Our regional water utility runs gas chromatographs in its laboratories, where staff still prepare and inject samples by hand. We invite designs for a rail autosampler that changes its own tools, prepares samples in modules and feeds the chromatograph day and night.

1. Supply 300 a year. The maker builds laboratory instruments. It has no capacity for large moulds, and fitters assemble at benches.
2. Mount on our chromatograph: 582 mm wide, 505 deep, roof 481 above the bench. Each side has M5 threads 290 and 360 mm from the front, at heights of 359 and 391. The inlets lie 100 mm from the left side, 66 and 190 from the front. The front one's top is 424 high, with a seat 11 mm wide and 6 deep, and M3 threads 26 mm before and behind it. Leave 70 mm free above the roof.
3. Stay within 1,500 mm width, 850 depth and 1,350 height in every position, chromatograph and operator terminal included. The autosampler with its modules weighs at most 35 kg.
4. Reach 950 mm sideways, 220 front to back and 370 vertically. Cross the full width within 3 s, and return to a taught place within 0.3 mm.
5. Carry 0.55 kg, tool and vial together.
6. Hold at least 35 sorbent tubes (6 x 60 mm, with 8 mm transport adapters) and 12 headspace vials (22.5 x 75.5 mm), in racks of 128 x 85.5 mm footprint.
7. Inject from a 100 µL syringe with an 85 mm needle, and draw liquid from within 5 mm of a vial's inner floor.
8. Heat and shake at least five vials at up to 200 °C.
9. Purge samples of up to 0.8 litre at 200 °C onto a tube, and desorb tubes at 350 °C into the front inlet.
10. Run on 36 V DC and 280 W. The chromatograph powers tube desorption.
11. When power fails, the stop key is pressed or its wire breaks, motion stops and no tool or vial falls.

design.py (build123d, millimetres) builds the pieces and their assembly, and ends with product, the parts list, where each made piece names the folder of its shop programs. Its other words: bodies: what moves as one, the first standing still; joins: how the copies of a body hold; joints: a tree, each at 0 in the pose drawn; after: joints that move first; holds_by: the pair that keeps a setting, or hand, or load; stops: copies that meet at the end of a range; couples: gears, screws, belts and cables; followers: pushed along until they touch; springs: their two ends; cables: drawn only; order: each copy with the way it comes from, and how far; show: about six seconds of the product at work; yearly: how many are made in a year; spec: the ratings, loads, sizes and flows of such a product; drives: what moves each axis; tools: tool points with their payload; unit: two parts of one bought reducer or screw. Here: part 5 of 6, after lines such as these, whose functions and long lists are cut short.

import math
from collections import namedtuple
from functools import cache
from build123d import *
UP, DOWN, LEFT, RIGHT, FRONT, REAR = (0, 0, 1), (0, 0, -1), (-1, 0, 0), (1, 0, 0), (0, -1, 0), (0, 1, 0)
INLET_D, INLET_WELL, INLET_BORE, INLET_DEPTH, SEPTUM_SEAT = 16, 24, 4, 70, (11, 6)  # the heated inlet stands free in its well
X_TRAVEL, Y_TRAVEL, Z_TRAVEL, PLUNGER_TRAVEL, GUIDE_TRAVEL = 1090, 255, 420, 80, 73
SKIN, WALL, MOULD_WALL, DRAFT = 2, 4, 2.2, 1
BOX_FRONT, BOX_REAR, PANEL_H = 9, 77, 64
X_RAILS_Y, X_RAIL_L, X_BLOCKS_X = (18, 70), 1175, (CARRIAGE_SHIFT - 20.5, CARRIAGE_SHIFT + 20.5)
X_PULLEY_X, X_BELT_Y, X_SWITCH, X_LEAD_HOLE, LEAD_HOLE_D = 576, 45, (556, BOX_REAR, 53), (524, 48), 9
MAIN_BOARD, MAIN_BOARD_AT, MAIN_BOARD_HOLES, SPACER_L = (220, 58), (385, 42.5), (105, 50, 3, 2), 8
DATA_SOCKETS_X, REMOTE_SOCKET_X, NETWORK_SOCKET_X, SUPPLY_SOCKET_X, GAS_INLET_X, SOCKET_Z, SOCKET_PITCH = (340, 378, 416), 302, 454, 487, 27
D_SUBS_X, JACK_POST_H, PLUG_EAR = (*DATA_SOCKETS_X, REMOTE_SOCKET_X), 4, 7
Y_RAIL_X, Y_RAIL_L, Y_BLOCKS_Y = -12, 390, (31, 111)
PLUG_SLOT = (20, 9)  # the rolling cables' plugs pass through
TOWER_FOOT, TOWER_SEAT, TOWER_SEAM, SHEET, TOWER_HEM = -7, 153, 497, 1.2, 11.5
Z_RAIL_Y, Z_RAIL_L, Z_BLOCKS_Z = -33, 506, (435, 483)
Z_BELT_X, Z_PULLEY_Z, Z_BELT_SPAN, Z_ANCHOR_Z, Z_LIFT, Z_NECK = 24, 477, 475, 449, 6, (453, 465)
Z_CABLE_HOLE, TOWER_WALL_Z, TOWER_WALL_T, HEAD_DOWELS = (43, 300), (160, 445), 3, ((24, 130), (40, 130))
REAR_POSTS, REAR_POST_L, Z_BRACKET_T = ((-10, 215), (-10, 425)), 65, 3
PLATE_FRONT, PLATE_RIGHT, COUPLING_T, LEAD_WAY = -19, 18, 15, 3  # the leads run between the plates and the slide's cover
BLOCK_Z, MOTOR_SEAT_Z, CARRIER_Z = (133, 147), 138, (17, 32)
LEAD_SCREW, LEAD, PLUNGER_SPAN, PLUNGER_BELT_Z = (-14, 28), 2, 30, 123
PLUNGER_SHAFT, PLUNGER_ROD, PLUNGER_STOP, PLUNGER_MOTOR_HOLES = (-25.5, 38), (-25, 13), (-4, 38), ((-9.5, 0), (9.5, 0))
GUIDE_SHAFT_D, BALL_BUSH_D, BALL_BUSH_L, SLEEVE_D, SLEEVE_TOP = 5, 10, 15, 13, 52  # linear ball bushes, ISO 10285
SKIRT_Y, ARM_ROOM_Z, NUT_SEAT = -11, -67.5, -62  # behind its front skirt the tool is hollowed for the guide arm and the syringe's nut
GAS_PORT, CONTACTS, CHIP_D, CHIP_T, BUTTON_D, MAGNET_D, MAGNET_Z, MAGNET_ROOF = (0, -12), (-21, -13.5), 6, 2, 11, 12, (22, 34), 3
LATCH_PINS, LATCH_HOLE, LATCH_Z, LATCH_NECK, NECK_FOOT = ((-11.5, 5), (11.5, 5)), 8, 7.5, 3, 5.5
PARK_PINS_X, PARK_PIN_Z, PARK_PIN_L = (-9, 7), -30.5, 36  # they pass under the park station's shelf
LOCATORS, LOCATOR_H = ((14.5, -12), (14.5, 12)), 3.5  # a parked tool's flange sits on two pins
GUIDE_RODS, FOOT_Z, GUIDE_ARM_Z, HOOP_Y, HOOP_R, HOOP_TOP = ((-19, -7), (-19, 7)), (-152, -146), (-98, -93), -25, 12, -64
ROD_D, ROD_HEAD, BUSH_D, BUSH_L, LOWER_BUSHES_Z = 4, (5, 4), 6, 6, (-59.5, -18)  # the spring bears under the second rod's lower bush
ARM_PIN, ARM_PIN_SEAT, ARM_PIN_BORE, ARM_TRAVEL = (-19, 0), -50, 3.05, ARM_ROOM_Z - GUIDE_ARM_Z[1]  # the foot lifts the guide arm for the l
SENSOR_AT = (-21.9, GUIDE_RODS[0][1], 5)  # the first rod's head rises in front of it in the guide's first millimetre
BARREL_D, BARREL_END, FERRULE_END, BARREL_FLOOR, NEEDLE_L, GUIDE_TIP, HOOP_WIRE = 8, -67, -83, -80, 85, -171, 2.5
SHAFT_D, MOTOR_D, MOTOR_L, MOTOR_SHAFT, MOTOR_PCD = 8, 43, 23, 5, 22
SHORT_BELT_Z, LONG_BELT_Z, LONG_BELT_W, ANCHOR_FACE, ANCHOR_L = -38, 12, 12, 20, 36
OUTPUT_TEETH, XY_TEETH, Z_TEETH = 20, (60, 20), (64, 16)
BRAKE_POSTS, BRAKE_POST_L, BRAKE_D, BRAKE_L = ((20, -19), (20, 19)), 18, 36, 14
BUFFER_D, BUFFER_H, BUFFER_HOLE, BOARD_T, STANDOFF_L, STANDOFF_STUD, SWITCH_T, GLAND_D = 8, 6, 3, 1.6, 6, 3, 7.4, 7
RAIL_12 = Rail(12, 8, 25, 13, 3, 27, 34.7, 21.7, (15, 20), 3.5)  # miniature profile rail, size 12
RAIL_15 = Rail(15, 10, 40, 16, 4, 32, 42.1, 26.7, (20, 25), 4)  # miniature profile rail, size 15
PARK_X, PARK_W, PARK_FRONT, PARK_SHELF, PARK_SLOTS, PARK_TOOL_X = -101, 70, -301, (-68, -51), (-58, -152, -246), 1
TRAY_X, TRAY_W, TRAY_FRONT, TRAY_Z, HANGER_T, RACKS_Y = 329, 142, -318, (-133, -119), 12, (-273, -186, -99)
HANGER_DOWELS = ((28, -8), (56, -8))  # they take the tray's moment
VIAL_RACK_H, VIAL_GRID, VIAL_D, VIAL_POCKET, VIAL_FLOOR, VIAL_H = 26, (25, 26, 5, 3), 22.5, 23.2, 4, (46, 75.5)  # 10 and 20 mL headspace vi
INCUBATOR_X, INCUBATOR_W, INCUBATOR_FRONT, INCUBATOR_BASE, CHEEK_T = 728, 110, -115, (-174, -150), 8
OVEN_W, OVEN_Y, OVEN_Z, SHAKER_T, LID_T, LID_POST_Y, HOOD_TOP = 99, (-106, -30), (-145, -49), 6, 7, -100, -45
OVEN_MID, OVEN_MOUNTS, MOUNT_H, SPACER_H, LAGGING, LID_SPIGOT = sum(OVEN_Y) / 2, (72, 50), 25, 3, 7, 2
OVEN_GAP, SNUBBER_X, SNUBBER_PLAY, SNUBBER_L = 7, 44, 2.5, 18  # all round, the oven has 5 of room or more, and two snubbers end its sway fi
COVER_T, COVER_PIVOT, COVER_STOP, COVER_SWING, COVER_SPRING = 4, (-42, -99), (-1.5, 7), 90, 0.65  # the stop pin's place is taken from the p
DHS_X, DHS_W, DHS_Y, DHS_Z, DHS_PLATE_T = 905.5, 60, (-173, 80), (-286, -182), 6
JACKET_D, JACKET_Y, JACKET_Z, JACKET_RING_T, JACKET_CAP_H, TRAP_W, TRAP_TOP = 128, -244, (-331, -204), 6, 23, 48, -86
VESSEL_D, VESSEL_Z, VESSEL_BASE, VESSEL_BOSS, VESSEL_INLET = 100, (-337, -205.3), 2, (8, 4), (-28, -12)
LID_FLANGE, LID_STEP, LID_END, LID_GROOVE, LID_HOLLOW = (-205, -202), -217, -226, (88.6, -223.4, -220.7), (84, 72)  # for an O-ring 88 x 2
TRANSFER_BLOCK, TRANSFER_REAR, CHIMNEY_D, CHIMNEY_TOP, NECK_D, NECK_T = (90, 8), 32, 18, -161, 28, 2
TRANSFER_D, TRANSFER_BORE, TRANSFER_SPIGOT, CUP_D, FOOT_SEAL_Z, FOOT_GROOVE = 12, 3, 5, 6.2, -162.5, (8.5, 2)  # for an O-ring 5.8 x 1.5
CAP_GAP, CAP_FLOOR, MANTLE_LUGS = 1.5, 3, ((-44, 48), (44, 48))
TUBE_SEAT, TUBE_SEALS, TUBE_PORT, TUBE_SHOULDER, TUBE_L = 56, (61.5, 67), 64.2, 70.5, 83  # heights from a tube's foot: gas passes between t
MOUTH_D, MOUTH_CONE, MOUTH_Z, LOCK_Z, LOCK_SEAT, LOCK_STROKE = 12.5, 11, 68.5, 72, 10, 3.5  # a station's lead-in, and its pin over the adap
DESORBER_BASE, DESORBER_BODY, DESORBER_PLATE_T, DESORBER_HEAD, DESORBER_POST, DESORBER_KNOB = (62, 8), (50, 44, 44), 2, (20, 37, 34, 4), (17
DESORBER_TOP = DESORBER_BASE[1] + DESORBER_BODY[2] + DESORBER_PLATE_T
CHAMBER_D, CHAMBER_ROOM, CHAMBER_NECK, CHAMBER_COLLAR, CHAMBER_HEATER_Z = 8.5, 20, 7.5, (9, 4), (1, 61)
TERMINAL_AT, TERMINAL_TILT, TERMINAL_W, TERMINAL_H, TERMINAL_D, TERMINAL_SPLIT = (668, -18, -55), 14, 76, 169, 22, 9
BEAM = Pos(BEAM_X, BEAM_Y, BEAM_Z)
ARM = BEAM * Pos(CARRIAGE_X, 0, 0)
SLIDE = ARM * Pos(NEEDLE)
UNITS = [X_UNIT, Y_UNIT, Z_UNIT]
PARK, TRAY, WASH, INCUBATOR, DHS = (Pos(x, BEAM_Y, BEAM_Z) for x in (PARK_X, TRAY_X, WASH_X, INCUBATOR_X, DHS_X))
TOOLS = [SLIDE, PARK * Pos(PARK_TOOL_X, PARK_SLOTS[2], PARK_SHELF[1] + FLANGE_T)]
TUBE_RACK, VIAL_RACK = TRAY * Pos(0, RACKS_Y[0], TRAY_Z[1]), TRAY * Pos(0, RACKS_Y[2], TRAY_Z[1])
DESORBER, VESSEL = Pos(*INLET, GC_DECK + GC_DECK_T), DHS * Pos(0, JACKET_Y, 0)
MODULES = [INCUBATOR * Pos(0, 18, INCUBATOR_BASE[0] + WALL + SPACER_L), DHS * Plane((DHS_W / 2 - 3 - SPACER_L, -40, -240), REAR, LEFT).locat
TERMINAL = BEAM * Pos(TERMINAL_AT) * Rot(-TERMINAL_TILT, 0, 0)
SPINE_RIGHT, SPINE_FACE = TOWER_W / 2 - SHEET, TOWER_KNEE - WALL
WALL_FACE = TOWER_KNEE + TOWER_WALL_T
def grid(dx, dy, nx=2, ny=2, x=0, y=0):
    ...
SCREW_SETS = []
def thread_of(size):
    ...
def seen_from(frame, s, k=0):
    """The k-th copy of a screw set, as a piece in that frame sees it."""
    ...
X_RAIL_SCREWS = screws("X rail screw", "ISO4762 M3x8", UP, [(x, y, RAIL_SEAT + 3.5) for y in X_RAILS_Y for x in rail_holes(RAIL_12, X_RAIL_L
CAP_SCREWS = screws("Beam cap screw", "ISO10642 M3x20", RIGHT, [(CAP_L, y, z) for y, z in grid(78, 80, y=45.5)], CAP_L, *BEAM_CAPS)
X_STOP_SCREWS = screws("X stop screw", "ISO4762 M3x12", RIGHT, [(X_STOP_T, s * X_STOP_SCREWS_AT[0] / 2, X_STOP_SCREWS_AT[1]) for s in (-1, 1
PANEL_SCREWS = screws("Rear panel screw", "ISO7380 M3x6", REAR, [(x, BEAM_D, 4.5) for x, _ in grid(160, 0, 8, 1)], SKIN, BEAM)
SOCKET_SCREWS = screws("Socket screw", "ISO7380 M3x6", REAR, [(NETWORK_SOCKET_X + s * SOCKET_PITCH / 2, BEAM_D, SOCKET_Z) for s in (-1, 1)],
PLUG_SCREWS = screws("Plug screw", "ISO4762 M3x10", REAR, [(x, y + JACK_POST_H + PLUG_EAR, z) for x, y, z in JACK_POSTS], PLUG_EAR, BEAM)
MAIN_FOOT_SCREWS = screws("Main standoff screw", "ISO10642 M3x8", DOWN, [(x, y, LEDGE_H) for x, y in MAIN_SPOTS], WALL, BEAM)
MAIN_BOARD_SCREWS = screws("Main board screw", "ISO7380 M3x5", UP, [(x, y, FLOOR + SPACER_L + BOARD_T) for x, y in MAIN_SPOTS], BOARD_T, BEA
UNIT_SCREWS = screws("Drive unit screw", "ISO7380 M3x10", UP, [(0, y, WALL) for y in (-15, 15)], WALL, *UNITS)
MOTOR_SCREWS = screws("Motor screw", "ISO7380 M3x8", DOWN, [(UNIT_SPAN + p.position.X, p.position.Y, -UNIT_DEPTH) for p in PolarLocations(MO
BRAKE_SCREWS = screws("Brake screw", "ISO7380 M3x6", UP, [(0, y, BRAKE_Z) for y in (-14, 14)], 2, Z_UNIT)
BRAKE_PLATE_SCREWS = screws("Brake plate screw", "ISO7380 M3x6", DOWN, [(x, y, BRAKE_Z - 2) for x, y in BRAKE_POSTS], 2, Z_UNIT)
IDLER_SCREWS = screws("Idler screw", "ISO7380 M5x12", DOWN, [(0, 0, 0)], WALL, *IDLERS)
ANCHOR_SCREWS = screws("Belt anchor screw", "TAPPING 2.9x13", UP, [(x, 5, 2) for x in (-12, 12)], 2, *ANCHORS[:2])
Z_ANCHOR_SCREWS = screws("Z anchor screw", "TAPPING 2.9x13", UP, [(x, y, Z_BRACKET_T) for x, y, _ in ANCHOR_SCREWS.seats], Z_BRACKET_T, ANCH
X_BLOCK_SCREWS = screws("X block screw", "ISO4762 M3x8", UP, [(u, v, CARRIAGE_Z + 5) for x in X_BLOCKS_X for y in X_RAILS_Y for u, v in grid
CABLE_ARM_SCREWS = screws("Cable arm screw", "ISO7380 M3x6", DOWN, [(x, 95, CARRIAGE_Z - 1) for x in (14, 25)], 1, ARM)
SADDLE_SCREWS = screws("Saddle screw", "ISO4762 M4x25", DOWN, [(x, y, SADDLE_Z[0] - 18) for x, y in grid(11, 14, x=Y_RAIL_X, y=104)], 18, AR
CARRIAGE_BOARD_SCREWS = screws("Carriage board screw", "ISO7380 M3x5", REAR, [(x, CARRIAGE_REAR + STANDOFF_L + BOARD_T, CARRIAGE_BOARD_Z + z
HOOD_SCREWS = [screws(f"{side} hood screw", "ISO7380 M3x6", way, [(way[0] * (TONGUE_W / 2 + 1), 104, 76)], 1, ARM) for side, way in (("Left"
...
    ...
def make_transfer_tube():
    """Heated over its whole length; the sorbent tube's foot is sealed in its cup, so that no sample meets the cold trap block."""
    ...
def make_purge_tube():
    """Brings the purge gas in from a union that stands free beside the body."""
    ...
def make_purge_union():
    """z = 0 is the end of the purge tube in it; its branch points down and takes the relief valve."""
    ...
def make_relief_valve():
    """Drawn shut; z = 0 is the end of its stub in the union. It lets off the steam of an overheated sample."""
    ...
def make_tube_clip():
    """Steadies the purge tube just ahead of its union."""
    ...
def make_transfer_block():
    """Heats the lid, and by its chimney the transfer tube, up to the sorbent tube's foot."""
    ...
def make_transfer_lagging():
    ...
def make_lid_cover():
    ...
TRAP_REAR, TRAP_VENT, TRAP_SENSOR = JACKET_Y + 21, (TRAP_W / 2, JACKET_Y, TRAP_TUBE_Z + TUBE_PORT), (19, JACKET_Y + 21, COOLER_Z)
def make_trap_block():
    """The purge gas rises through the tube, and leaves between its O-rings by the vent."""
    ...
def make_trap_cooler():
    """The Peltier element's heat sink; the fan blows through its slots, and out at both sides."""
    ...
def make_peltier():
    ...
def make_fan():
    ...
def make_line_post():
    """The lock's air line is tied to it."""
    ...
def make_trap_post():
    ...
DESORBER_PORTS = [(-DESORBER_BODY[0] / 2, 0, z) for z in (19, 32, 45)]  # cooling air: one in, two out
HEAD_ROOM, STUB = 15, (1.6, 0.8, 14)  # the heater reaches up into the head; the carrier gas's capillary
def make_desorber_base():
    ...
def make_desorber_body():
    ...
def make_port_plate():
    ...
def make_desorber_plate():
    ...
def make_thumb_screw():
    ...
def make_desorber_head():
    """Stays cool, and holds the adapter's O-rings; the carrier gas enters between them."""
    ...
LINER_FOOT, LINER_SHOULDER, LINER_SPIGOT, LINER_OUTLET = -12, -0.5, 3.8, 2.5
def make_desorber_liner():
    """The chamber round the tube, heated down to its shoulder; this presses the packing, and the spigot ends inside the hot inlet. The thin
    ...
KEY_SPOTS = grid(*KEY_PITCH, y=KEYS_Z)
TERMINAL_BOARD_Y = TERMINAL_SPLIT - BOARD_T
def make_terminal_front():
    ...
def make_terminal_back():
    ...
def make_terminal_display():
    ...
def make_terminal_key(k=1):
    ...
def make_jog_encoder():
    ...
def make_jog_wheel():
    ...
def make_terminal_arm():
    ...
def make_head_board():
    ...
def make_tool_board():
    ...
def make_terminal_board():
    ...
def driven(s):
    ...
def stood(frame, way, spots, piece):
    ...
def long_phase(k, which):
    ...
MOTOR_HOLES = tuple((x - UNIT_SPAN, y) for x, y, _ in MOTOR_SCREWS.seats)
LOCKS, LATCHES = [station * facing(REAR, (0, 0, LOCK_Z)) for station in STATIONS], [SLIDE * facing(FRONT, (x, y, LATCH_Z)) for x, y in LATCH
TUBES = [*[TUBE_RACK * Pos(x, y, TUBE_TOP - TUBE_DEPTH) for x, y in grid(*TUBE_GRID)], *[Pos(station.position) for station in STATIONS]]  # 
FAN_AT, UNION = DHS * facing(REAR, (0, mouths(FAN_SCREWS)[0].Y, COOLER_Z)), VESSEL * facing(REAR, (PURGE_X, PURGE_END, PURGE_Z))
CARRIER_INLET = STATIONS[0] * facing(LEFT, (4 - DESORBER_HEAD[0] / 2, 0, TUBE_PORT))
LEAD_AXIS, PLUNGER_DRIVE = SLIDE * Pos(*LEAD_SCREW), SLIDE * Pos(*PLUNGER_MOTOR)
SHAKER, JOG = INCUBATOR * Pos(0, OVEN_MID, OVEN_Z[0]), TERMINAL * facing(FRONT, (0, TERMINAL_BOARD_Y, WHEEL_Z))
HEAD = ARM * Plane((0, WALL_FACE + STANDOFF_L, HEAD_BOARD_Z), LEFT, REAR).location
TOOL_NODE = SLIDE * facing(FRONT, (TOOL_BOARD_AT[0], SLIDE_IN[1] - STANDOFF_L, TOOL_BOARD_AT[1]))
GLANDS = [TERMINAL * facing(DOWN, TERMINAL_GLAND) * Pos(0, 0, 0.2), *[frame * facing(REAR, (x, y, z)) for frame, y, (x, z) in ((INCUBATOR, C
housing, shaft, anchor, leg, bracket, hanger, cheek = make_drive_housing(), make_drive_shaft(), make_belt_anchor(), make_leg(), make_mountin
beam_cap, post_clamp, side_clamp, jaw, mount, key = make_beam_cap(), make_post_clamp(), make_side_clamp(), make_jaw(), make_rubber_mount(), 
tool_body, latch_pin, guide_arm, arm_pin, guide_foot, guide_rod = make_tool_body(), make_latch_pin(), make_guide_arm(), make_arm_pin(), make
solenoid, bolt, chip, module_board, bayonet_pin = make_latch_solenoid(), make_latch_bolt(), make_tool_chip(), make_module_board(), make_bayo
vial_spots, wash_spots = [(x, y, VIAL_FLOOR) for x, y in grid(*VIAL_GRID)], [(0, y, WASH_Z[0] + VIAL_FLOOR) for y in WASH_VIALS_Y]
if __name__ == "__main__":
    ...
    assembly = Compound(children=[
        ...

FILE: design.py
        ARM * make_arm_cap(),  # Arm cap-1
        ARM * make_head_plate(),  # Head plate-1
        *stood(ARM, REAR, [(x, SPINE_FACE, z) for x, z in HEAD_DOWELS], make_dowel(5, 10)),  # Head dowel
        ARM * make_spine(),  # Spine-1
        ARM * make_tower_wall(),  # Tower wall-1
        HEAD * make_head_board(),  # Head board-1
        *stood(ARM, REAR, [(x, WALL_FACE, z) for x, z in REAR_POSTS], make_standoff(REAR_POST_L)),  # Cover standoff
        ARM * make_front_cover(),  # Front cover-1
        ARM * make_left_cover(),  # Left cover-1
        *stood(ARM, FRONT, mouths(LEFT_COVER_SCREWS), make_clinch_nut()),  # Clinch nut
        ARM * make_rear_cover(),  # Rear cover-1
        ARM * make_guard(),  # Guard-1
        ARM * make_tower_cap(),  # Tower cap-1
        SLIDE * make_slide(),  # Slide-1
        ARM * make_z_belt_bracket(),  # Z belt bracket-1
        SLIDE * make_coupling_plate(),  # Coupling plate-1
        SLIDE * make_plunger_block(),  # Plunger block-1
        SLIDE * make_plunger_carrier(),  # Plunger carrier-1
        SLIDE * make_slide_cover(),  # Slide cover-1
        TOOL_NODE * make_tool_board(),  # Tool board-1
        SLIDE * Pos(*PLUNGER_SHAFT, COUPLING_T - 5) * make_dowel(GUIDE_SHAFT_D, BLOCK_Z[0] - COUPLING_T + 10),  # Plunger shaft-1
        SLIDE * Pos(*PLUNGER_ROD, COUPLING_T - 5) * make_dowel(ROD_D, BLOCK_Z[0] - COUPLING_T + 10),  # Plunger rod-1
        *[SLIDE * Pos(*PLUNGER_SHAFT, z) * make_ball_bush() for z in (CARRIER_Z[0], SLEEVE_TOP - BALL_BUSH_L)],  # Ball bush
        SLIDE * Pos(*PLUNGER_STOP, CARRIER_Z[1] + PLUNGER_TRAVEL) * make_dowel(4, 26),  # Plunger stop-1
        LEAD_AXIS * make_lead_screw(),  # Lead screw-1
        LEAD_AXIS * make_lead_nut(),  # Lead nut-1
        *[LEAD_AXIS * Pos(0, 0, z) * make_bearing_outer(6, 13) for z in (BLOCK_Z[1] - 5, BLOCK_Z[0])],  # Screw bearing outer ring
        *[LEAD_AXIS * Pos(0, 0, z) * make_bearing_inner(6, 13) for z in (BLOCK_Z[1] - 5, BLOCK_Z[0])],  # Screw bearing inner ring
        PLUNGER_DRIVE * Pos(0, 0, MOTOR_SEAT_Z) * make_motor_stator(30, 62, 4, PLUNGER_MOTOR_HOLES),  # Plunger motor stator-1
        PLUNGER_DRIVE * Pos(0, 0, MOTOR_SEAT_Z) * make_motor_rotor(30, 62, 4, 19.5),  # Plunger motor rotor-1
        LEAD_AXIS * Pos(0, 0, PLUNGER_BELT_Z) * make_pulley(2, OUTPUT_TEETH, 6, 6, 5, long_phase(2, 0)),  # Screw pulley-1
        PLUNGER_DRIVE * Pos(0, 0, PLUNGER_BELT_Z) * make_pulley(2, OUTPUT_TEETH, 4, 6, 5, long_phase(2, 0)),  # Plunger motor pulley-1
        LEAD_AXIS * Pos(0, 0, PLUNGER_BELT_Z) * Rot(0, 0, -90) * make_belt(2, (OUTPUT_TEETH,) * 2, PLUNGER_SPAN, 6),  # Plunger belt-1
        SLIDE * make_plunger_magnet(),  # Plunger magnet-1
        *[frame * solenoid for frame in LATCHES],  # Latch solenoid
        *[frame * bolt for frame in LATCHES],  # Latch bolt
        SLIDE * Pos(*GAS_PORT, 0.4) * make_o_ring(3, 1),  # Gas port seal-1
        SLIDE * Pos(*GAS_PORT, COUPLING_T) * make_gas_nipple(),  # Gas nipple-1
        SLIDE * Pos(*CONTACTS) * make_contact_block(),  # Contact block-1
        SLIDE * facing(LEFT, SENSOR_AT) * make_dowel(3, 6),  # Guide sensor-1
        TOOLS[0] * tool_body,  # Tool body-1
        TOOLS[1] * tool_body,  # Spare tool body-1
        TOOLS[0] * make_tool_plate(),  # Tool plate-1
        TOOLS[1] * make_gripper_cover(),  # Gripper cover-1
        *[tool * Pos(x, y, z) * make_ring(ROD_D + 0.05, BUSH_D, BUSH_L) for tool in TOOLS for (x, y), low in zip(GUIDE_RODS, LOWER_BUSHES_Z) for z in (-BUSH_L, low)],  # Guide bush
        SLIDE * Pos(*PLUNGER_ROD, CARRIER_Z[1] - BUSH_L) * make_ring(ROD_D + 0.05, BUSH_D, BUSH_L),  # Guide bush-9
        *[tool * Pos(*CONTACTS) * chip for tool in TOOLS],  # Tool chip
        *[tool * Pos(x, y) * latch_pin for tool in TOOLS for x, y in LATCH_PINS],  # Latch pin
        *[tool * facing(FRONT, (x, PARK_PIN_L / 2, PARK_PIN_Z)) * make_dowel(3, PARK_PIN_L) for tool in TOOLS for x in PARK_PINS_X],  # Park pin
        *[tool * guide_arm for tool in TOOLS],  # Guide arm
        *[tool * Pos(*ARM_PIN) * arm_pin for tool in TOOLS],  # Arm pin
        TOOLS[0] * make_upper_needle_guide(),  # Upper needle guide-1
        TOOLS[1] * make_ejector_guide(),  # Ejector guide-1
        *[tool * guide_foot for tool in TOOLS],  # Guide foot
        TOOLS[0] * make_lower_needle_guide(),  # Lower needle guide-1
        TOOLS[1] * make_tube_collet(),  # Tube collet-1
        TOOLS[0] * Pos(0, 0, GUIDE_TIP) * make_ring(4, 10, 3),  # Vial magnet-1
        *[tool * Pos(x, y) * guide_rod for tool in TOOLS for x, y in GUIDE_RODS],  # Guide rod
        *[tool * Pos(*GUIDE_RODS[1], FOOT_Z[1]) * make_guide_spring() for tool in TOOLS],  # Guide spring
        TOOLS[0] * Pos(0, HOOP_Y, 0) * make_hoop(),  # Hoop-1
        TOOLS[0] * make_syringe_barrel(),  # Syringe barrel-1
        TOOLS[0] * make_syringe_plunger(),  # Syringe plunger-1
        TOOLS[0] * Pos(0, 0, NUT_SEAT - 4) * make_nut(13, 8, 4),  # Syringe nut-1
        TOOLS[1] * make_ejector(),  # Ejector-1
        TOOLS[1] * Pos(0, 0, GUIDE_TIP) * make_dowel(3, EJECTOR_ROD_L),  # Ejector rod-1
        PARK * make_park_station(),  # Park station-1
        *stood(PARK, UP, [(x, y, PARK_SHELF[1] + LOCATOR_H - 12) for x, y in PARK_PINS], make_dowel(3, 12)),  # Park locator
        PARK * make_wide_clamp(),  # Wide clamp-1
        PARK * make_wide_jaw(),  # Wide jaw-1
        *[TRAY * Pos(s * (TRAY_W - HANGER_T) / 2, 0, 0) * hanger for s in (-1, 1)],  # Hanger
        *[TRAY * facing(way, (way[0] * (TRAY_W / 2 - HANGER_T - 6), y, z)) * make_dowel(5, 16) for way in (LEFT, RIGHT) for y, z in HANGER_DOWELS],  # Hanger dowel
        TRAY * make_tray_plate(),  # Tray plate-1
        *stood(TRAY, UP, [(x, y, TRAY_Z[1] - 7) for x, y in TRAY_PINS], make_dowel(4, 12)),  # Rack pin
        TUBE_RACK * make_tube_rack_base(),  # Tube rack base-1
        TUBE_RACK * make_tube_block(),  # Tube block-1
        TUBE_RACK * make_tube_cover(),  # Tube cover-1
        *[frame * make_sorbent_tube() for frame in TUBES],  # Sorbent tube
        *[frame * Pos(0, 0, z) * make_o_ring(6.3, 1.1) for frame in TUBES for z in TUBE_SEALS],  # Tube seal
        *[frame * make_lock_cylinder() for frame in LOCKS],  # Lock cylinder
        *[frame * make_lock_pin() for frame in LOCKS],  # Lock pin
        VIAL_RACK * make_vial_rack(),  # Vial rack-1
        *stood(VIAL_RACK, UP, vial_spots, make_vial(VIAL_H[1])),  # Sample vial
        *stood(VIAL_RACK * Pos(0, 0, VIAL_H[1]), UP, vial_spots, make_vial_cap()),  # Sample cap
        WASH * make_wash_post(),  # Wash post-1
        WASH * make_wash_block(),  # Wash block-1
        *stood(WASH, UP, wash_spots, make_vial(VIAL_H[0])),  # Wash vial
        *stood(WASH * Pos(0, 0, VIAL_H[0]), UP, wash_spots, make_vial_cap()),  # Wash cap
        *stood(WASH, DOWN, WASH_PORTS, make_fitting()),  # Fitting
        *stood(DESORBER, LEFT, DESORBER_PORTS, make_fitting()),  # Fitting
        DHS * facing(RIGHT, TRAP_VENT) * make_fitting(),  # Fitting-6
        *[INCUBATOR * Pos(s * (INCUBATOR_W - CHEEK_T) / 2, 0, 0) * cheek for s in (-1, 1)],  # Incubator cheek
        INCUBATOR * make_incubator_base(),  # Incubator base-1
        *stood(INCUBATOR, DOWN, INCUBATOR_FEET, make_buffer()),  # Incubator foot
        *[frame * module_board for frame in MODULES],  # Module board
        *[frame * Pos(x, y, -SPACER_L) * make_standoff(SPACER_L, False) for frame in MODULES for x, y in MODULE_SPOTS],  # Module standoff
        INCUBATOR * make_incubator_hood(),  # Incubator hood-1

        *stood(INCUBATOR, UP, [(x, y, OVEN_Z[0] - MOUNT_H) for x, y in MOUNT_SPOTS], mount),  # Rubber mount
        INCUBATOR * make_shaker_plate(),  # Shaker plate-1
        *stood(INCUBATOR, UP, SNUBBERS, make_dowel(3, SNUBBER_L)),  # Snubber pin
        *stood(INCUBATOR, UP, SNUBBERS, make_ring(2.8, BUFFER_D, BUFFER_H)),  # Snubber sleeve
        SHAKER * make_shaker_case(),  # Shaker motor case-1
        SHAKER * make_shaker_rotor(),  # Shaker motor rotor-1
        INCUBATOR * make_heater_block(),  # Heater block-1
        INCUBATOR * make_oven_lagging(),  # Oven lagging-1
        INCUBATOR * make_lid_lagging(),  # Lid lagging-1
        INCUBATOR * facing(FRONT, HEATER_HOLES[0]) * make_dowel(6.45, 50),  # Incubator heater-1
        INCUBATOR * facing(FRONT, HEATER_HOLES[1]) * make_dowel(4.1, 20),  # Thermal fuse-1
        INCUBATOR * facing(FRONT, HEATER_HOLES[2]) * make_dowel(4.1, 20),  # Temperature sensor-1
        INCUBATOR * make_oven_shell(),  # Oven shell-1
        INCUBATOR * make_oven_lid(),  # Oven lid-1
        INCUBATOR * make_vial_cover(),  # Vial cover-1
        INCUBATOR * Pos(0, LID_POST_Y, OVEN_TOP + COVER_T) * make_lid_post(),  # Lid post-1
        INCUBATOR * Pos(*STOP_AT, OVEN_TOP - 8) * make_dowel(3, 12),  # Cover stop-1
        INCUBATOR * Pos(*COVER_PIVOT, PIVOT_SEAT) * make_shoulder_screw(),  # Cover pivot-1
        INCUBATOR * Pos(*COVER_PIVOT, OVEN_TOP + COVER_T) * make_ring(4.3, 9, COVER_SPRING),  # Cover washer-1
        *[s.frames[0] * facing(s.way, mouth) * make_ring(4.3, 10, LAGGING) for s in (OVEN_SCREWS, OVEN_LID_SCREWS) for mouth in mouths(s)],  # Heat spacer
        *stood(VESSEL, UP, [(x, y, TRANSFER_TOP) for x, y in LID_SPOTS], make_ring(4.3, 10, LAGGING)),  # Heat spacer
        *stood(VESSEL, UP, [(x, y, COVER_TOP) for x, y in LID_SPOTS], make_ring(4.3, 10, SPACER_H)),  # Bridge spacer
        *stood(DHS, DOWN, mouths(TRAP_SCREWS), make_ring(4.3, 10, SPACER_H)),  # Bridge spacer
        *stood(VESSEL, DOWN, VESSEL_FEET, make_ring(3.2, VESSEL_BOSS[0], JACKET_CAP_SCREWS.grip - CAP_FLOOR)),  # Foot spacer
        DHS * make_headspace_post(),  # Headspace post-1
        DHS * make_headspace_body(),  # Headspace body-1
        DHS * make_headspace_back(),  # Headspace back-1
        DHS * make_bridge_plate(),  # Bridge plate-1
        DHS * make_jacket(),  # Jacket-1
        DHS * make_jacket_ring(),  # Jacket ring-1
        DHS * make_jacket_cap(),  # Jacket cap-1
        DHS * make_vessel_heater(),  # Vessel heater-1
        VESSEL * make_vessel(),  # Vessel-1
        VESSEL * make_vessel_lid(),  # Vessel lid-1
        VESSEL * make_foot_lagging(),  # Foot lagging-1
        VESSEL * Pos(0, 0, sum(LID_GROOVE[1:]) / 2) * make_o_ring(88.3, 2),  # Vessel seal-1
        *[VESSEL * facing(way, foot) * bayonet_pin for way, foot in zip(BAYONET_WAYS, BAYONET_FEET)],  # Bayonet pin
        VESSEL * make_transfer_tube(),  # Transfer tube-1
        VESSEL * Pos(0, 0, FOOT_SEAL_Z) * make_o_ring(5.8, 1.5),  # Foot seal-1
        VESSEL * make_purge_tube(),  # Purge tube-1
        UNION * make_purge_union(),  # Purge union-1
        UNION * facing(REAR, (0, 6, 3)) * make_relief_valve(),  # Relief valve-1
        DHS * make_tube_clip(),  # Tube clip-1
        VESSEL * make_transfer_block(),  # Transfer block-1
        VESSEL * facing(FRONT, LID_HEATER_HOLES[0]) * make_dowel(3.95, 40),  # Transfer heater-1
        VESSEL * facing(FRONT, LID_HEATER_HOLES[1]) * make_dowel(4.1, 20),  # Thermal fuse-2
        VESSEL * facing(FRONT, LID_HEATER_HOLES[2]) * make_dowel(4.1, 20),  # Temperature sensor-2
        VESSEL * make_transfer_lagging(),  # Transfer lagging-1
        VESSEL * make_lid_cover(),  # Lid cover-1
        VESSEL * Pos(0, 0, CHIMNEY_TOP) * make_ring(TRANSFER_D + 0.1, NECK_D - 0.2, NECK_T),  # Neck sleeve-1
        DHS * make_trap_block(),  # Trap block-1
        DHS * make_trap_cooler(),  # Trap cooler-1
        DHS * make_peltier(),  # Peltier element-1
        FAN_AT * make_fan(),  # Fan-1
        DHS * facing(FRONT, TRAP_SENSOR) * make_dowel(4.1, 20),  # Trap sensor-1
        DHS * facing(UP, mouths(LINE_POST_SCREW)[0]) * make_line_post(),  # Line post-1
        DHS * Pos(0, JACKET_Y + 41, TRAP_TOP - 4) * make_trap_post(),  # Trap post-1
        DESORBER * make_desorber_base(),  # Desorber base-1
        DESORBER * make_desorber_body(),  # Desorber body-1
        DESORBER * make_desorber_plate(),  # Desorber plate-1
        DESORBER * make_port_plate(),  # Port plate-1
        DESORBER * Pos(*DESORBER_POST) * make_dowel(4, 55),  # Desorber post-1
        DESORBER * Pos(*DESORBER_KNOB, DESORBER_TOP) * make_thumb_screw(),  # Thumb screw-1
        DESORBER * make_desorber_head(),  # Desorber head-1
        DESORBER * make_desorber_liner(),  # Desorber liner-1
        CARRIER_INLET * make_ring(STUB[1], STUB[0], STUB[2]),  # Carrier capillary-1
        DESORBER * Pos(0, 0, CHAMBER_HEATER_Z[0]) * make_ring(CHAMBER_D - 0.1, 13, CHAMBER_HEATER_Z[1] - CHAMBER_HEATER_Z[0]),  # Desorber heater-1
        DESORBER * Pos(0, 0, -SEPTUM_SEAT[1]) * make_ring(LINER_SPIGOT, SEPTUM_SEAT[0], SEPTUM_SEAT[1] + LINER_SHOULDER),  # Chamber seal-1
        BEAM * make_terminal_arm(),  # Terminal arm-1
        TERMINAL * make_terminal_front(),  # Terminal front-1
        TERMINAL * make_terminal_back(),  # Terminal back-1
        TERMINAL * Plane((0, TERMINAL_BOARD_Y, TERMINAL_H / 2), LEFT, REAR).location * make_terminal_board(),  # Terminal board-1
        TERMINAL * make_terminal_display(),  # Terminal display-1
        *[TERMINAL * Pos(x, 0, z) * key for x, z in KEY_SPOTS[1::2]],  # Terminal key
        TERMINAL * Pos(KEY_SPOTS[0][0], 0, KEY_SPOTS[0][1]) * make_terminal_key(0),  # Back key-1
        TERMINAL * Pos(KEY_SPOTS[2][0], 0, KEY_SPOTS[2][1]) * make_terminal_key(2),  # Stop key-1
        JOG * make_jog_encoder(),  # Jog encoder-1
        JOG * make_jog_wheel(),  # Jog wheel-1
        BEAM * facing(FRONT, (X_LEAD_HOLE[0], BOX_REAR, X_LEAD_HOLE[1])) * make_bush(LEAD_HOLE_D, 4, WALL),  # Beam bush-1
        ARM * facing(FRONT, (Z_CABLE_HOLE[0], WALL_FACE, Z_CABLE_HOLE[1])) * make_slot_bush(*PLUG_SLOT, WALL + TOWER_WALL_T),  # Tower bush-1
        DHS * facing(REAR, (DHS_CABLE[0], DHS_Y[0] - 3, DHS_CABLE[1])) * make_bush(12, 10, 3),  # Jacket bush-1
        *[frame * make_cable_gland(SKIN) for frame in GLANDS[::2]],  # Cable gland
        GLANDS[1] * make_cable_gland(SHEET),  # Hood gland-1
        *driven(X_RAIL_SCREWS),  # X rail screw
        *driven(CAP_SCREWS),  # Beam cap screw
        *driven(X_STOP_SCREWS),  # X stop screw
        *driven(PANEL_SCREWS),  # Rear panel screw
        *driven(SOCKET_SCREWS),  # Socket screw
        *driven(PLUG_SCREWS),  # Plug screw
        *driven(MAIN_FOOT_SCREWS),  # Main standoff screw
        *driven(MAIN_BOARD_SCREWS),  # Main board screw
        *driven(UNIT_SCREWS),  # Drive unit screw
        *driven(MOTOR_SCREWS),  # Motor screw
        *driven(BRAKE_SCREWS),  # Brake screw
        *driven(BRAKE_PLATE_SCREWS),  # Brake plate screw
        *driven(IDLER_SCREWS),  # Idler screw
        *driven(ANCHOR_SCREWS),  # Belt anchor screw
        *driven(Z_ANCHOR_SCREWS),  # Z anchor screw
        *driven(X_BLOCK_SCREWS),  # X block screw
        *driven(CABLE_ARM_SCREWS),  # Cable arm screw
        *driven(SADDLE_SCREWS),  # Saddle screw
        *driven(CARRIAGE_BOARD_SCREWS),  # Carriage board screw
        *driven(HOOD_SCREWS[0]),  # Left hood screw
        *driven(HOOD_SCREWS[1]),  # Right hood screw
        *driven(Y_RAIL_SCREWS),  # Y rail screw
        *driven(Y_BLOCK_SCREWS),  # Y block screw
        *driven(Y_BRACKET_SCREWS),  # Y bracket screw
        *driven(Y_FLAG_SCREWS),  # Y flag screw
        *driven(HEAD_PLATE_SCREWS),  # Head plate screw
        *driven(ARM_COVER_SCREWS),  # Arm cover screw
        *driven(ARM_CAP_SCREWS),  # Arm cap screw
        *driven(SPINE_SCREWS),  # Spine screw
        *driven(Z_RAIL_SCREWS),  # Z rail screw
        *driven(Z_BLOCK_SCREWS),  # Z block screw
        *driven(Z_BRACKET_SCREWS),  # Z bracket screw
        *driven(WALL_SCREWS),  # Tower wall screw
        *driven(HEAD_BOARD_SCREWS),  # Head board screw
        *driven(FRONT_COVER_SCREWS),  # Front cover screw
        *driven(LEFT_COVER_SCREWS),  # Left cover screw
        *driven(REAR_COVER_SCREWS),  # Rear cover screw
        *driven(TOWER_CAP_SCREW),  # Tower cap screw
        *driven(SWITCH_SCREWS),  # Home switch screw
        *driven(COUPLING_SCREWS),  # Coupling plate screw
        *driven(BLOCK_SCREWS),  # Plunger block screw
        *driven(SLIDE_SIDE_SCREWS),  # Slide side screw
        *driven(MAGNET_SCREW),  # Plunger magnet screw
        *driven(PLUNGER_MOTOR_SCREWS),  # Plunger motor screw
        *driven(NUT_SCREWS),  # Lead nut screw
        *driven(SLIDE_COVER_SCREWS),  # Slide cover screw
        *driven(TOOL_BOARD_SCREWS),  # Tool board screw
        *driven(GRIPPER_COVER_SCREWS),  # Gripper cover screw
        *driven(TOOL_PLATE_SCREWS),  # Tool plate screw
        *driven(JAW_SCREWS),  # Jaw screw
        *driven(POST_SCREWS),  # Post clamp screw
        *driven(LEG_SCREWS),  # Leg screw
        *driven(BRACKET_SCREWS),  # Bracket screw
        *driven(HANGER_SCREWS[0]),  # Left hanger screw
        *driven(HANGER_SCREWS[1]),  # Right hanger screw
        *driven(CHEEK_SCREWS[0]),  # Left cheek screw
        *driven(CHEEK_SCREWS[1]),  # Right cheek screw
        *driven(TRAY_SCREWS),  # Tray screw
        *driven(TUBE_BLOCK_SCREWS),  # Tube block screw
        *driven(TUBE_COVER_SCREWS),  # Tube cover screw
        *driven(RACK_SCREW),  # Rack screw
        *driven(INDEX_SCREW),  # Rack index screw
        *driven(WASH_SCREWS),  # Wash post screw
        *driven(INCUBATOR_SCREWS),  # Incubator base screw
        *driven(MOUNT_TOP_SCREWS),  # Upper mount screw
        *driven(MOUNT_FOOT_SCREWS),  # Lower mount screw
        *driven(SHAKER_SCREWS),  # Shaker motor screw
        *driven(OVEN_SCREWS),  # Heater block screw
        *driven(OVEN_LID_SCREWS),  # Oven lid screw
        *driven(SHELL_SCREWS),  # Oven shell screw
        *driven(REAR_HOOD_SCREWS),  # Incubator hood screw
        *driven(MODULE_FOOT_SCREWS[0]),  # Incubator standoff screw
        *driven(MODULE_FOOT_SCREWS[1]),  # Headspace standoff screw
        *driven(MODULE_BOARD_SCREWS),  # Module board screw
        *driven(DHS_POST_SCREWS),  # Headspace post screw
        *driven(DHS_PLATE_SCREWS),  # Bridge plate screw
        *driven(DHS_LID_SCREWS),  # Headspace back screw
        *driven(JACKET_SCREWS),  # Jacket screw
        *driven(RING_SCREWS),  # Jacket ring screw
        *driven(JACKET_CAP_SCREWS),  # Jacket cap screw
        *driven(VESSEL_LID_SCREWS),  # Vessel lid screw
        *driven(MANTLE_SCREWS),  # Vessel heater screw
        *driven(TRAP_SCREWS),  # Trap block screw
        *driven(COOLER_SCREWS),  # Trap cooler screw
        *driven(FAN_SCREWS),  # Fan screw
        *driven(LINE_POST_SCREW),  # Line post screw
        *driven(CLIP_SCREW),  # Tube clip screw
        *driven(DESORBER_FOOT_SCREWS),  # Desorber foot screw
        *driven(DESORBER_SCREWS),  # Desorber body screw
        *driven(CHAMBER_SCREWS),  # Desorber head screw
        *driven(PORT_PLATE_SCREWS),  # Port plate screw
        *driven(TERMINAL_ARM_SCREWS),  # Terminal arm screw
        *driven(TERMINAL_SCREWS),  # Terminal screw
        *driven(TERMINAL_MOUNT_SCREWS),  # Terminal mount screw
    ])


def each(name, *numbers):
    return [f"{name}-{n}" for n in numbers or (1,)]


def first(name, count):
    return each(name, *range(1, count + 1))


def ones(*names):
    return [f"{name}-1" for name in names]


def set_of(s, k=0):
    return each(s.name, *range(k * len(s.seats) + 1, (k + 1) * len(s.seats) + 1))


def spot(frame, *point):
    return [round(v, 3) for v in (frame * Pos(*point or (0, 0, 0))).position]


def heading(frame, way=UP):
    return [round(v, 6) for v in (frame * Pos(way)).position - frame.position]


def put(copies, way, travel=40):
    return {"put": [copies] if isinstance(copies, str) else copies, "from": list(way), "travel": travel}


def led(copies, *path):
    return {"put": [copies] if isinstance(copies, str) else copies, "path": [list(move) for move in path]}


def start(*copies):
    return {"put": list(copies)}


def group(name, *steps):
    return {"group": name, "steps": list(steps)}


def wound(copy):
    return {"put": [copy], "in_place": "threaded"}


def fasten(s, k=0):
    return put(set_of(s, k), heading(s.frames[k], s.way), thread_of(s.size)[1] + 2)


def copies_in(steps):
    return [copy for step in steps for copy in (copies_in(step["steps"]) if "steps" in step else step["put"]) if copy[0] != "@"]


def made(name, material, finish):
    return {"folder": name.lower().replace(" ", "_"), "material": material, "finish": finish}


def bought(name, material, finish, grams, *threads, **more):
    return {"bought": name, "material": material, "finish": finish, "grams": grams, **({"threads": list(threads)} if threads else {}), **more}


def pulley(name, grams, shaft, width, hub, reach):
    z = set_screw_z(width, hub)
    return bought(f"short-hub toothed wheel with flanges, {name}, bore {shaft}", "aluminium 6061", "aluminium", grams, thread(False, 3, (0, reach, z), (0, shaft / 2, z)))


def belt(name, grams):
    return bought(f"timing belt {name}", "rubber", "black rubber", grams, flexible=True)


def block_threads(rail):
    return [thread(False, 3, (x, y, rail.top), (x, y, rail.top - rail.deep)) for x, y in grid(*rail.holes)]


def standoff(length, grams):
    return bought(f"hexagon standoff M3 x {length:g}, male-female", "brass", "nickel", grams, thread(True, 3, (0, 0, 0), (0, 0, -STANDOFF_STUD)), thread(False, 3, (0, 0, length), (0, 0, max(length - 7, 1.5))))


def motor(axis, name, grams, holes):
    return {f"{axis} motor stator": bought(name, "steel", "black steel", 0.65 * grams, *[thread(False, 3, (x, y, 0), (x, y, 5)) for x, y in holes]), f"{axis} motor rotor": bought(name, "steel", "steel", 0.35 * grams)}


EXTRUDED, PLATE, BENT, STAINLESS = "aluminium 6063-T6", "aluminium 6061-T6", "aluminium 5052-H32", "stainless steel 303"

WHITE, RED, BLACK, CASE = "#e9ebf0 paint", "#a5141e paint", "#1c1c1e paint", "#e9ebf0 plastic"
MADE = {
    (EXTRUDED, WHITE): ["Leg", "Beam cover", "Arm cover", "Wash post", "Headspace post"],
    (EXTRUDED, "aluminium"): ["Beam", "Arm profile", "Spine", "Slide", "Post clamp", "Side clamp", "Wide clamp", "Jaw", "Wide jaw"],
    (EXTRUDED, RED): ["Headspace body", "Jacket"],
    (PLATE, "aluminium"): ["Drive housing", "Saddle", "Head plate", "Coupling plate", "Plunger block", "Plunger carrier", "Tube block", "Heater block", "Transfer block", "Trap cooler", "Shaker plate"],
    (PLATE, WHITE): ["Park station", "Hanger", "Tray plate", "Wash block", "Incubator cheek", "Incubator base", "Oven lid"],
    (PLATE, RED): ["Tool body", "Tube rack base", "Jacket ring", "Jacket cap", "Lid cover", "Trap block", "Desorber body"],
    (PLATE, BLACK): ["Guide arm", "Guide foot"],
    (PLATE, "#55575b paint"): ["Vial rack", "Bridge plate"],
    (BENT, WHITE): ["Rear panel", "Carriage hood", "Front cover", "Left cover", "Rear cover", "Slide cover", "Tube cover", "Incubator hood", "Oven shell", "Vial cover"],
    (BENT, "aluminium"): ["Tower wall", "Gripper cover"],
    (BENT, RED): ["Headspace back"],
    ("mild steel S235", "zinc steel"): ["Carriage", "Z belt bracket", "X stop plate"],
    ("mild steel S235", WHITE): ["Mounting bracket", "Terminal arm"],
    ("steel DC01", "zinc steel"): ["Brake plate", "Cable arm", "Y belt bracket", "Y flag"],
    ("stainless steel 420", "stainless steel"): ["Latch pin"],
    (STAINLESS, "stainless steel"): ["Drive shaft", "Z drive shaft", "Lower needle guide", "Trap post", "Desorber base"],
    ("stainless steel 316", "stainless steel"): ["Desorber head", "Desorber liner", "Vessel lid", "Transfer tube", "Purge tube"],
    ("phosphor bronze", "bronze"): ["Bayonet pin"],
    ("stainless steel 430", "stainless steel"): ["Ejector"],
    ("stainless steel 304", "stainless steel"): ["Tool plate", "Hoop", "Desorber plate", "Port plate"],
    ("stainless steel 304", "blackened steel"): ["Guide spring"],
    ("acetal (POM)", "black plastic"): ["Upper needle guide", "Ejector guide", "Tube collet"],
    ("PA12", "black plastic"): ["Belt anchor", "Z belt anchor"],
    ("PC-ABS", CASE): ["Beam cap", "Arm cap", "Tower cap"],
    ("ABS", "#62656b plastic"): ["Terminal front", "Terminal back"],
    ("acrylic", "clear"): ["Guard"],
    ("FR4", "green"): ["Main board", "Carriage board", "Head board", "Tool board", "Module board", "Terminal board"],
}
GC, SYRINGE, LEAD_UNIT = "gas chromatograph 582 x 505 with oven, two inlets and touchscreen", "syringe 100 uL, barrel 8, needle 0.64 x 85, with magnetic steel button", "lead screw 6 x 2 with preloaded polymer nut"
X_GUIDE, Y_GUIDE, Z_GUIDE = (f"profile rail miniature {r.w}, {length} long, with two carriages" for r, length in ((RAIL_12, X_RAIL_L), (RAIL_15, Y_RAIL_L), (RAIL_12, Z_RAIL_L)))
BRAKE, SHAKER_MOTOR, JOG_UNIT = "spring-applied brake 0.36 N m, 36 V 4 W, D bore 8", "brushless shaker motor 36 V 8 W, 750 rpm, with driver and eccentric weight", "jog wheel encoder 36 with push switch"
IDLER, Z_IDLER = "toothed idler HTD 3M, 20 teeth, with ball bearings, on an M5 tapped post", "toothed idler GT2, 20 teeth, with ball bearings, on an M5 tapped post"
IDLER_THREAD = thread(False, 5, (0, 0, WALL), (0, 0, WALL + 9.5))
VIAL_20, VIAL_10 = "headspace vial 20 mL with magnetic cap", "wash vial 10 mL with cap"
FITTING = bought("compression fitting M5 for 3.18 tube", "stainless steel", "stainless steel", 4, thread(True, 5, (0, 0, 0), (0, 0, -5)))
SOCKET_THREADS, D_SUB_THREADS = ([thread(False, 3, (s * SOCKET_PITCH / 2, 0, 0), (s * SOCKET_PITCH / 2, 0, -depth)) for s in (-1, 1)] for depth in (5, 4))
SPACER = bought("hexagon standoff M3 x 8, female-female", "brass", "nickel", 1.3, thread(False, 3, (0, 0, 0), (0, 0, SPACER_L)))
LATCH = "bolt solenoid M8 x 20, stroke 2.6, hardened taper bolt sprung out, 36 V 3 W pulsed, with bolt-out switch, lead and keyed plug"
LOCK, TUBE_UNIT = "single-acting pin cylinder 6 x 3.5, sprung out, M5 nose, with barb", "desorption tube 6 x 60 with transport adapter and its two O-rings"
BUFFER, SLEEVE = bought("push-in rubber buffer 8 x 6 for a 3 hole", "rubber", "black rubber", 0.4), bought("rubber sleeve 8 x 6 for a 3 pin", "rubber", "black rubber", 0.3)
PIECES = {
    **{name: made(name, *how) for how, names in MADE.items() for name in names},
    "Spare tool body": made("Tool body", PLATE, "#8b8d90 paint"),
    **{s.name: {"bought": s.size} for s in SCREW_SETS},
    **{s.name: {"bought": s.size, "material": "stainless steel", "finish": "stainless steel"} for s in (OVEN_SCREWS, OVEN_LID_SCREWS, JACKET_CAP_SCREWS, VESSEL_LID_SCREWS, TRAP_SCREWS)},  # A2: they carry little heat
    "Chromatograph cabinet": bought(GC, "steel", WHITE, 42000, *[t for k in range(2) for t in tapped(seen_from(Pos(), BRACKET_SCREWS, k), 12)]),
    "Chromatograph door": bought(GC, "steel", WHITE, 4000),
    "Chromatograph detector cover": bought(GC, "ABS", CASE, 900),
    "Chromatograph inlet deck": bought(GC, "aluminium", BLACK, 1000, *tapped(seen_from(Pos(), DESORBER_FOOT_SCREWS), 7)),
    "Chromatograph inlet": bought(GC, "stainless steel", "stainless steel", 110),
    "Chromatograph screen frame": bought(GC, "ABS", "black plastic", 700),
    "Chromatograph display": bought(GC, "glass", "#7f9cb8 plastic", 100),
    "Chromatograph key panel": bought(GC, "ABS", "#34373b plastic", 250),
    "Chromatograph door button": bought(GC, "ABS", "#26282b plastic", 30),
    "Chromatograph split vent": bought(GC, "brass", "brass", 20),
    "Data socket": bought("D-sub 9 female panel socket with M3 nuts, lead and keyed plug", "steel", "nickel", 9, *D_SUB_THREADS),
    "Remote socket": bought("D-sub 9 male panel socket with M3 nuts, lead and keyed plug", "steel", "nickel", 9, *D_SUB_THREADS),
    "Jack post": bought("D-sub jack post M3", "brass", "nickel", 0.7, thread(True, 3, (0, 0, 0), (0, 0, -SKIN - 3.5)), thread(False, 3, (0, 0, JACK_POST_H), (0, 0, 0.4))),
    "Bus plug": bought("D-sub 9 male plug with hood and 6-core cable", "ABS", "#8b8d90 plastic", 14), "Remote plug": bought("D-sub 9 female plug with hood and 4-core cable", "ABS", "#8b8d90 plastic", 14),
    "Gas inlet": {**FITTING, "bought": "bulkhead fitting M5, 3.18 tube to 1.6 barb"}, "Gas inlet nut": {"bought": "ISO4035 M5"},
    "Gas nipple": bought("barbed nipple M3 for 1.6 tube", "brass", "nickel", 0.4, thread(True, 3, (0, 0, 0), (0, 0, -3))),
    "Network socket": bought("RJ45 panel socket with lead and keyed plug", "ABS", "black plastic", 10, *SOCKET_THREADS),
    "Supply socket": bought("panel power socket 48 V 8 A, M8", "brass", "nickel", 5, thread(True, 8, (0, 0, 0), (0, 0, -8), 1)),
    "Supply socket nut": bought("panel nut M8 x 1", "brass", "nickel", 1, thread(False, 8, (0, 0, 0), (0, 0, 2.5), 1)),
    "Main standoff": SPACER, "Module standoff": SPACER, "Clinch nut": bought("self-clinching nut M3 for 1.2 sheet", "steel", "zinc steel", 0.3, thread(False, 3, (0, 0, 0), (0, 0, SHEET + 1.5))),
    "Board standoff": standoff(STANDOFF_L, 1.3), "Brake standoff": standoff(BRAKE_POST_L, 3.8), "Cover standoff": standoff(REAR_POST_L, 14),
    "X rail": bought(X_GUIDE, "bearing steel", "ground steel", 764), "X block": bought(X_GUIDE, "bearing steel", "ground steel", 34, *block_threads(RAIL_12)),
    "Y rail": bought(Y_GUIDE, "bearing steel", "ground steel", 413), "Y block": bought(Y_GUIDE, "bearing steel", "ground steel", 59, *block_threads(RAIL_15)),
    "Z rail": bought(Z_GUIDE, "bearing steel", "ground steel", 329), "Z block": bought(Z_GUIDE, "bearing steel", "ground steel", 34, *block_threads(RAIL_12)),
    "Drive bearing outer ring": {"bought": "BEARING 688"}, "Drive bearing inner ring": {"bought": "BEARING 688"},
    "Screw bearing outer ring": {"bought": "BEARING 686"}, "Screw bearing inner ring": {"bought": "BEARING 686"},
    **motor("X", "flat brushless servo motor 43 mm, 36 V 50 W, 0.09 N m, with 4000-count encoder", 125, MOTOR_HOLES),
    **motor("Y", "flat brushless servo motor 43 mm, 36 V 30 W, 0.055 N m, with 4000-count encoder", 110, MOTOR_HOLES),
    **motor("Z", "flat brushless servo motor 43 mm, 36 V 40 W, 0.09 N m, with 4000-count encoder", 125, MOTOR_HOLES),
    **motor("Plunger", "brushless servo motor 30 mm, 36 V 20 W, 0.1 N m, 6900 rpm unloaded, with 4000-count encoder", 200, PLUNGER_MOTOR_HOLES),
    "Large pulley": pulley("GT2, 60 teeth, 6 mm belt", 30, SHAFT_D, 6, 5, 8), "Z large pulley": pulley("GT2, 64 teeth, 6 mm belt", 34, SHAFT_D, 6, 5, 8),
    "Motor pulley": pulley("GT2, 20 teeth, 6 mm belt", 4.5, MOTOR_SHAFT, 6, 5, 6.5), "Z motor pulley": pulley("GT2, 16 teeth, 6 mm belt", 3.5, MOTOR_SHAFT, 6, 5, 6.5),
    "Output pulley": pulley("HTD 3M, 20 teeth, 12 mm belt", 9, SHAFT_D, LONG_BELT_W, 0, 8), "Z output pulley": pulley("GT2, 20 teeth, 12 mm belt", 5.5, SHAFT_D, LONG_BELT_W, -Z_LIFT, 8),
    "Screw pulley": pulley("GT2, 20 teeth, 6 mm belt", 4.3, 6, 6, 5, 7), "Plunger motor pulley": pulley("GT2, 20 teeth, 6 mm belt", 4.5, 4, 6, 5, 6),
    "Set screw": {"bought": "ISO4026 M3x4"},
    "Motor belt": belt("GT2, 6 wide, endless, 158 long", 1.3), "Z motor belt": belt("GT2, 6 wide, endless, 160 long", 1.3), "Plunger belt": belt("GT2, 6 wide, endless, 100 long", 0.8),
    "X belt": belt("HTD 3M, 12 wide, corded, cut to 2364", 66), "Y belt": belt("HTD 3M, 12 wide, corded, cut to 774", 22), "Z belt": belt("GT2, 12 wide, corded, cut to 990", 15),
    "Idler wheel": bought(IDLER, "aluminium", "aluminium", 9), "Idler sleeve": bought(IDLER, "steel", "steel", 7, IDLER_THREAD),
    "Z idler wheel": bought(Z_IDLER, "aluminium", "aluminium", 3), "Z idler sleeve": bought(Z_IDLER, "steel", "steel", 9, IDLER_THREAD),
    "Brake body": bought(BRAKE, "steel", "black steel", 75, *[thread(False, 3, (x, y, 0), (x, y, -5)) for x, y, _ in BRAKE_SCREWS.seats]), "Brake disc": bought(BRAKE, "steel", "steel", 9),
    "Home switch": bought("inductive proximity switch 8 x 7.4 x 23, 5 V, with lead and keyed plug", "PBT", "black plastic", 6),
    "X buffer": bought("push-in rubber buffer 12 x 5.5 for a 4 hole", "rubber", "black rubber", 0.8),
    "Buffer": bought("push-in rubber buffer 10 x 6 for a 3 hole", "rubber", "black rubber", 0.6), "Incubator foot": BUFFER,
    "Z stop pin": {"bought": "ISO2338 3x12"}, "Z stop sleeve": SLEEVE, "Park pin": {"bought": "ISO2338 3x36"},
    "Head dowel": {"bought": "ISO2338 5x10"}, "Plunger stop": {"bought": "ISO2338 4x26"}, "Rack pin": {"bought": "ISO2338 4x12"}, "Snubber pin": {"bought": "ISO2338 3x18"}, "Snubber sleeve": SLEEVE,
    "Lid post": bought("locating pin 5 x 20 with collar, shank 6 x 4", "stainless steel", "stainless steel", 5),
    "Saddle dowel": {"bought": "ISO2338 4x12"}, "Hanger dowel": {"bought": "ISO2338 5x16"}, "Park locator": {"bought": "ISO2338 3x12"}, "Desorber post": {"bought": "ISO2338 4x55"},
    "Cover stop": {"bought": "ISO2338 3x12"}, "Cover washer": bought("light wave spring washer 4.3 x 9 x 0.15, free height 1.2, 25 N at 0.65", "spring steel", "steel", 0.06, flexible=True),
    "Cover pivot": bought("pivot screw M3 with a 4 x 6 shoulder, class 12.9", "steel", "black steel", 1.7, thread(True, 3, (0, 0, -6), (0, 0, -13))),
    "Heat spacer": bought("PEEK spacer 10 x 4.3 x 7", "PEEK", "#c9b99a plastic", 0.6), "Bridge spacer": bought("PEEK spacer 10 x 4.3 x 3", "PEEK", "#c9b99a plastic", 0.25),
    "Neck sleeve": bought("PEEK washer 27.8 x 12.1 x 2", "PEEK", "#c9b99a plastic", 1.3), "Foot spacer": bought("PEEK spacer 8 x 3.2 x 10", "PEEK", "#c9b99a plastic", 0.55),
    "Transfer lagging": bought("aerogel insulation felt 7 thick, 650 C, cut and sewn to a cap", "aerogel felt", "#d8d6d0 felt", 10),
    "Foot lagging": bought("aerogel insulation felt, 650 C, two die-cut layers of 7 with a rim", "aerogel felt", "#d8d6d0 felt", 24),
    "Oven lagging": bought("aerogel insulation felt 7 thick, 650 C, cut and sewn to a pouch", "aerogel felt", "#d8d6d0 felt", 35), "Lid lagging": bought("aerogel insulation felt 7 thick, 650 C, die-cut", "aerogel felt", "#d8d6d0 felt", 5),
    "Plunger rod": bought("hardened and ground guide shaft 4 x 128", "stainless steel", "ground steel", 12.6), "Plunger shaft": bought("hardened and ground guide shaft 5 x 128", "stainless steel", "ground steel", 19.7),
    "Ball bush": bought("linear ball bush 5 x 10 x 15, precision class, sealed", "bearing steel", "ground steel", 4),
    "Lead screw": bought(LEAD_UNIT, "stainless steel", "stainless steel", 28), "Lead nut": bought(LEAD_UNIT, "acetal", "white plastic", 2),
    "Plunger magnet": bought("permanent holding magnet 12 x 12, 8 N, with release coil 5 V 1 W, lead and keyed plug", "steel", "zinc steel", 9, *tapped(MAGNET_SCREW, 4)), "Gas port seal": {"bought": "ORING 3x1"},
    "Latch solenoid": bought(LATCH, "steel", "black steel", 5, thread(True, 8, (0, 0, LATCH_CASE[0]), (0, 0, LATCH_CASE[1]))), "Latch bolt": bought(LATCH, "steel", "steel", 1.2),
    "Contact block": bought("concentric sprung one-wire probe 6 x 15, 2 poles (data pin, ground ring), with lead and keyed plug", "PBT", "black plastic", 1),
    "Guide sensor": bought("Hall proximity switch 3 x 6 for steel targets, 5 V, with lead and keyed plug", "stainless steel", "stainless steel", 0.3),
    "Tool chip": bought("one-wire memory chip in a 6 x 2 contact can (data lid, ground rim)", "stainless steel", "gold", 0.3),
    "Vial magnet": bought("neodymium ring magnet 10 x 4 x 3", "neodymium", "nickel", 1.5),
    "Guide rod": bought("hardened and ground headed pin 4 x 152", "stainless steel", "ground steel", 15.5), "Arm pin": bought("hardened and ground headed pin 3 x 48", "stainless steel", "ground steel", 2.9),
    "Guide bush": bought("self-lubricating polymer bush 4 x 6 x 6", "PTFE compound", "#d8c56a plastic", 0.15), "Ejector rod": bought("ground rod 3 x 120", "stainless steel", "ground steel", 6.7),
    "Syringe barrel": bought(SYRINGE, "glass", "clear", 12, thread(True, 8, (0, 0, NUT_SEAT + 1), (0, 0, BARREL_END), 1)), "Syringe plunger": bought(SYRINGE, "stainless steel", "stainless steel", 3),
    "Syringe nut": {"bought": "ISO4035 M8x1"},
    "Sorbent tube": bought(TUBE_UNIT, "stainless steel", "#6d6f72 paint", 6, prop=True), "Tube seal": bought(TUBE_UNIT, "rubber FKM", "black rubber", 0.04, prop=True),
    "Lock cylinder": bought(LOCK, "stainless steel", "stainless steel", 7, thread(True, 5, (0, 0, LOCK_SEAT), (0, 0, LOCK_SEAT - 3.5))), "Lock pin": bought(LOCK, "stainless steel", "ground steel", 1),
    "Sample vial": bought(VIAL_20, "glass", "clear", 15, prop=True), "Sample cap": bought(VIAL_20, "steel", "nickel", 2, prop=True),
    "Wash vial": bought(VIAL_10, "glass", "clear", 10, prop=True), "Wash cap": bought(VIAL_10, "PP", "white plastic", 1, prop=True),
    "Fitting": FITTING, "Purge union": bought("compression tee for 3.18 tube", "stainless steel", "stainless steel", 16),
    "Relief valve": bought("relief valve for 3.18 tube, 1.3 bar, seat bore 2", "stainless steel", "stainless steel", 27),
    "Tube clip": bought("stand-off clip for a 3.18 tube, 17 from the wall", "PA66", "black plastic", 1.5),
    "Rubber mount": bought("high-damping silicone vibration mount 12 x 25, 50 Shore A, loss factor 0.3, M4 female both ends", "silicone", "black rubber", 5, thread(False, 4, (0, 0, 0), (0, 0, 5)), thread(False, 4, (0, 0, MOUNT_H), (0, 0, MOUNT_H - 5))),
    "Shaker motor case": bought(SHAKER_MOTOR, "steel", "black steel", 55, *[thread(False, 3, (0, y - OVEN_MID, 0), (0, y - OVEN_MID, -5)) for _, y, _ in SHAKER_SCREWS.seats]), "Shaker motor rotor": bought(SHAKER_MOTOR, "brass", "brass", 93),
    "Incubator heater": bought("cartridge heater 6.5 x 50, 36 V 80 W", "stainless steel", "stainless steel", 9),
    "Transfer heater": bought("cartridge heater 4 x 40, 36 V 45 W", "stainless steel", "stainless steel", 3),
    "Thermal fuse": bought("thermal fuse 240 C 10 A", "steel", "nickel", 1), "Temperature sensor": bought("Pt100 probe 4 x 20", "stainless steel", "stainless steel", 1.5),
    "Trap sensor": bought("NTC probe 4 x 20, 10 kilohm", "stainless steel", "stainless steel", 1.5),
    "Vessel heater": bought("lagged heating mantle 101 x 127, 36 V 50 W, with Pt100, thermal fuse and glass-braided leads", "glass cloth", "#d8d6d0 felt", 260, *tapped(MANTLE_SCREWS, 8)),
    "Peltier element": bought("Peltier element 30 x 30 x 4, 8 V 2 A", "ceramic", "white plastic", 12), "Fan": bought("fan 40 x 40 x 10, 5 V 0.6 W", "PBT", "black plastic", 14),
    "Line post": bought("round spacer 10 x 75, M4 female", "aluminium", "aluminium", 15, thread(False, 4, (0, 0, 0), (0, 0, 10))),
    "Thumb screw": bought("tall knurled thumb screw M4 x 8", "stainless steel", "stainless steel", 9, thread(True, 4, (0, 0, 0), (0, 0, -8))),
    "Carrier capillary": bought("capillary tube 1.6 x 0.8", "stainless steel", "stainless steel", 0.2),
    "Vessel": bought("stainless sample vessel 1 L, 100 x 132, with bayonet neck", "stainless steel", "stainless steel", 540, *tapped(seen_from(VESSEL, JACKET_CAP_SCREWS), VESSEL_BOSS[1] + 0.5)),
    "Vessel seal": bought("O-ring 88 x 2, FKM", "rubber FKM", "black rubber", 1.7),
    "Foot seal": bought("O-ring 5.8 x 1.5, FFKM", "rubber FFKM", "black rubber", 0.1), "Chamber seal": bought("graphite packing ring 11 x 3.8 x 6, 450 C, pressed to 5.5", "graphite", "black plastic", 0.8),
    "Desorber heater": bought("self-clamping coil heater 8.5 x 60, 36 V 80 W, with thermocouple and thermal fuse", "stainless steel", "stainless steel", 26),
    "Terminal display": bought("colour display module 3.5 inch, 3.3 V", "glass", "#232427 plastic", 40),
    **{f"{name} key": bought(f"rubber key 20 x 9 with contact dome, {shape}", "silicone", "black rubber", 1.2) for name, shape in (("Terminal", "plain"), ("Back", "left-hand"), ("Stop", "right-hand"))},
    "Jog encoder": bought(JOG_UNIT, "PBT", "black plastic", 2), "Jog wheel": bought(JOG_UNIT, "ABS", "white plastic", 6),
    **{f"{place} bush": bought(f"slit cable bush for a {size}", "rubber", "black rubber", 0.2) for place, size in (("Beam", "9 hole"), ("Tower", "20 x 9 slot"))},
    "Jacket bush": bought("slit silicone cable bush for a 12 hole", "silicone", "black rubber", 0.2),
    **{f"{name} gland": bought(f"strain relief sleeve for 3 mm cable, wall {wall:g}", "rubber", "black rubber", 0.6) for name, wall in (("Cable", SKIN), ("Hood", SHEET))},
}

AXES = ["X", "Y", "Z"]
SHAFTS, LARGE, SMALL, OUTPUT, SHORT_BELTS, WHEELS, SLEEVES = (first(name, 2) + ones("Z " + name.lower()) for name in ("Drive shaft", "Large pulley", "Motor pulley", "Output pulley", "Motor belt", "Idler wheel", "Idler sleeve"))
BELT_ANCHORS, LONG_BELTS = first("Belt anchor", 2) + ones("Z belt anchor"), [f"{axis} belt-1" for axis in AXES]


def belt_stage(belt, pulleys, way, travel):
    """An endless belt is laid round its two pulleys, and the three go onto their shafts together."""
    return [group(belt, start(*pulleys), wound(belt)), put(f"@{belt}", way, travel)]


def long_belt_in(k):
    """Both ends are pushed into the open anchor, before the piece that shuts it is fitted."""
    return [put(BELT_ANCHORS[k], heading(UNITS[k]), 25), wound(LONG_BELTS[k])]


def mount_shaft(name, shaft, bearing, n, out, back, travel):
    """The collar's bearing is pressed onto the shaft first, and the other by both its rings at once: no force passes through the balls."""
    near, far = ([f"{bearing} {ring} ring-{m}" for ring in ("outer", "inner")] for m in (n, n + 1))
    return [group(name, start(shaft), put(near, back, travel)), put(f"@{name}", out, travel), put(far, back, travel)]
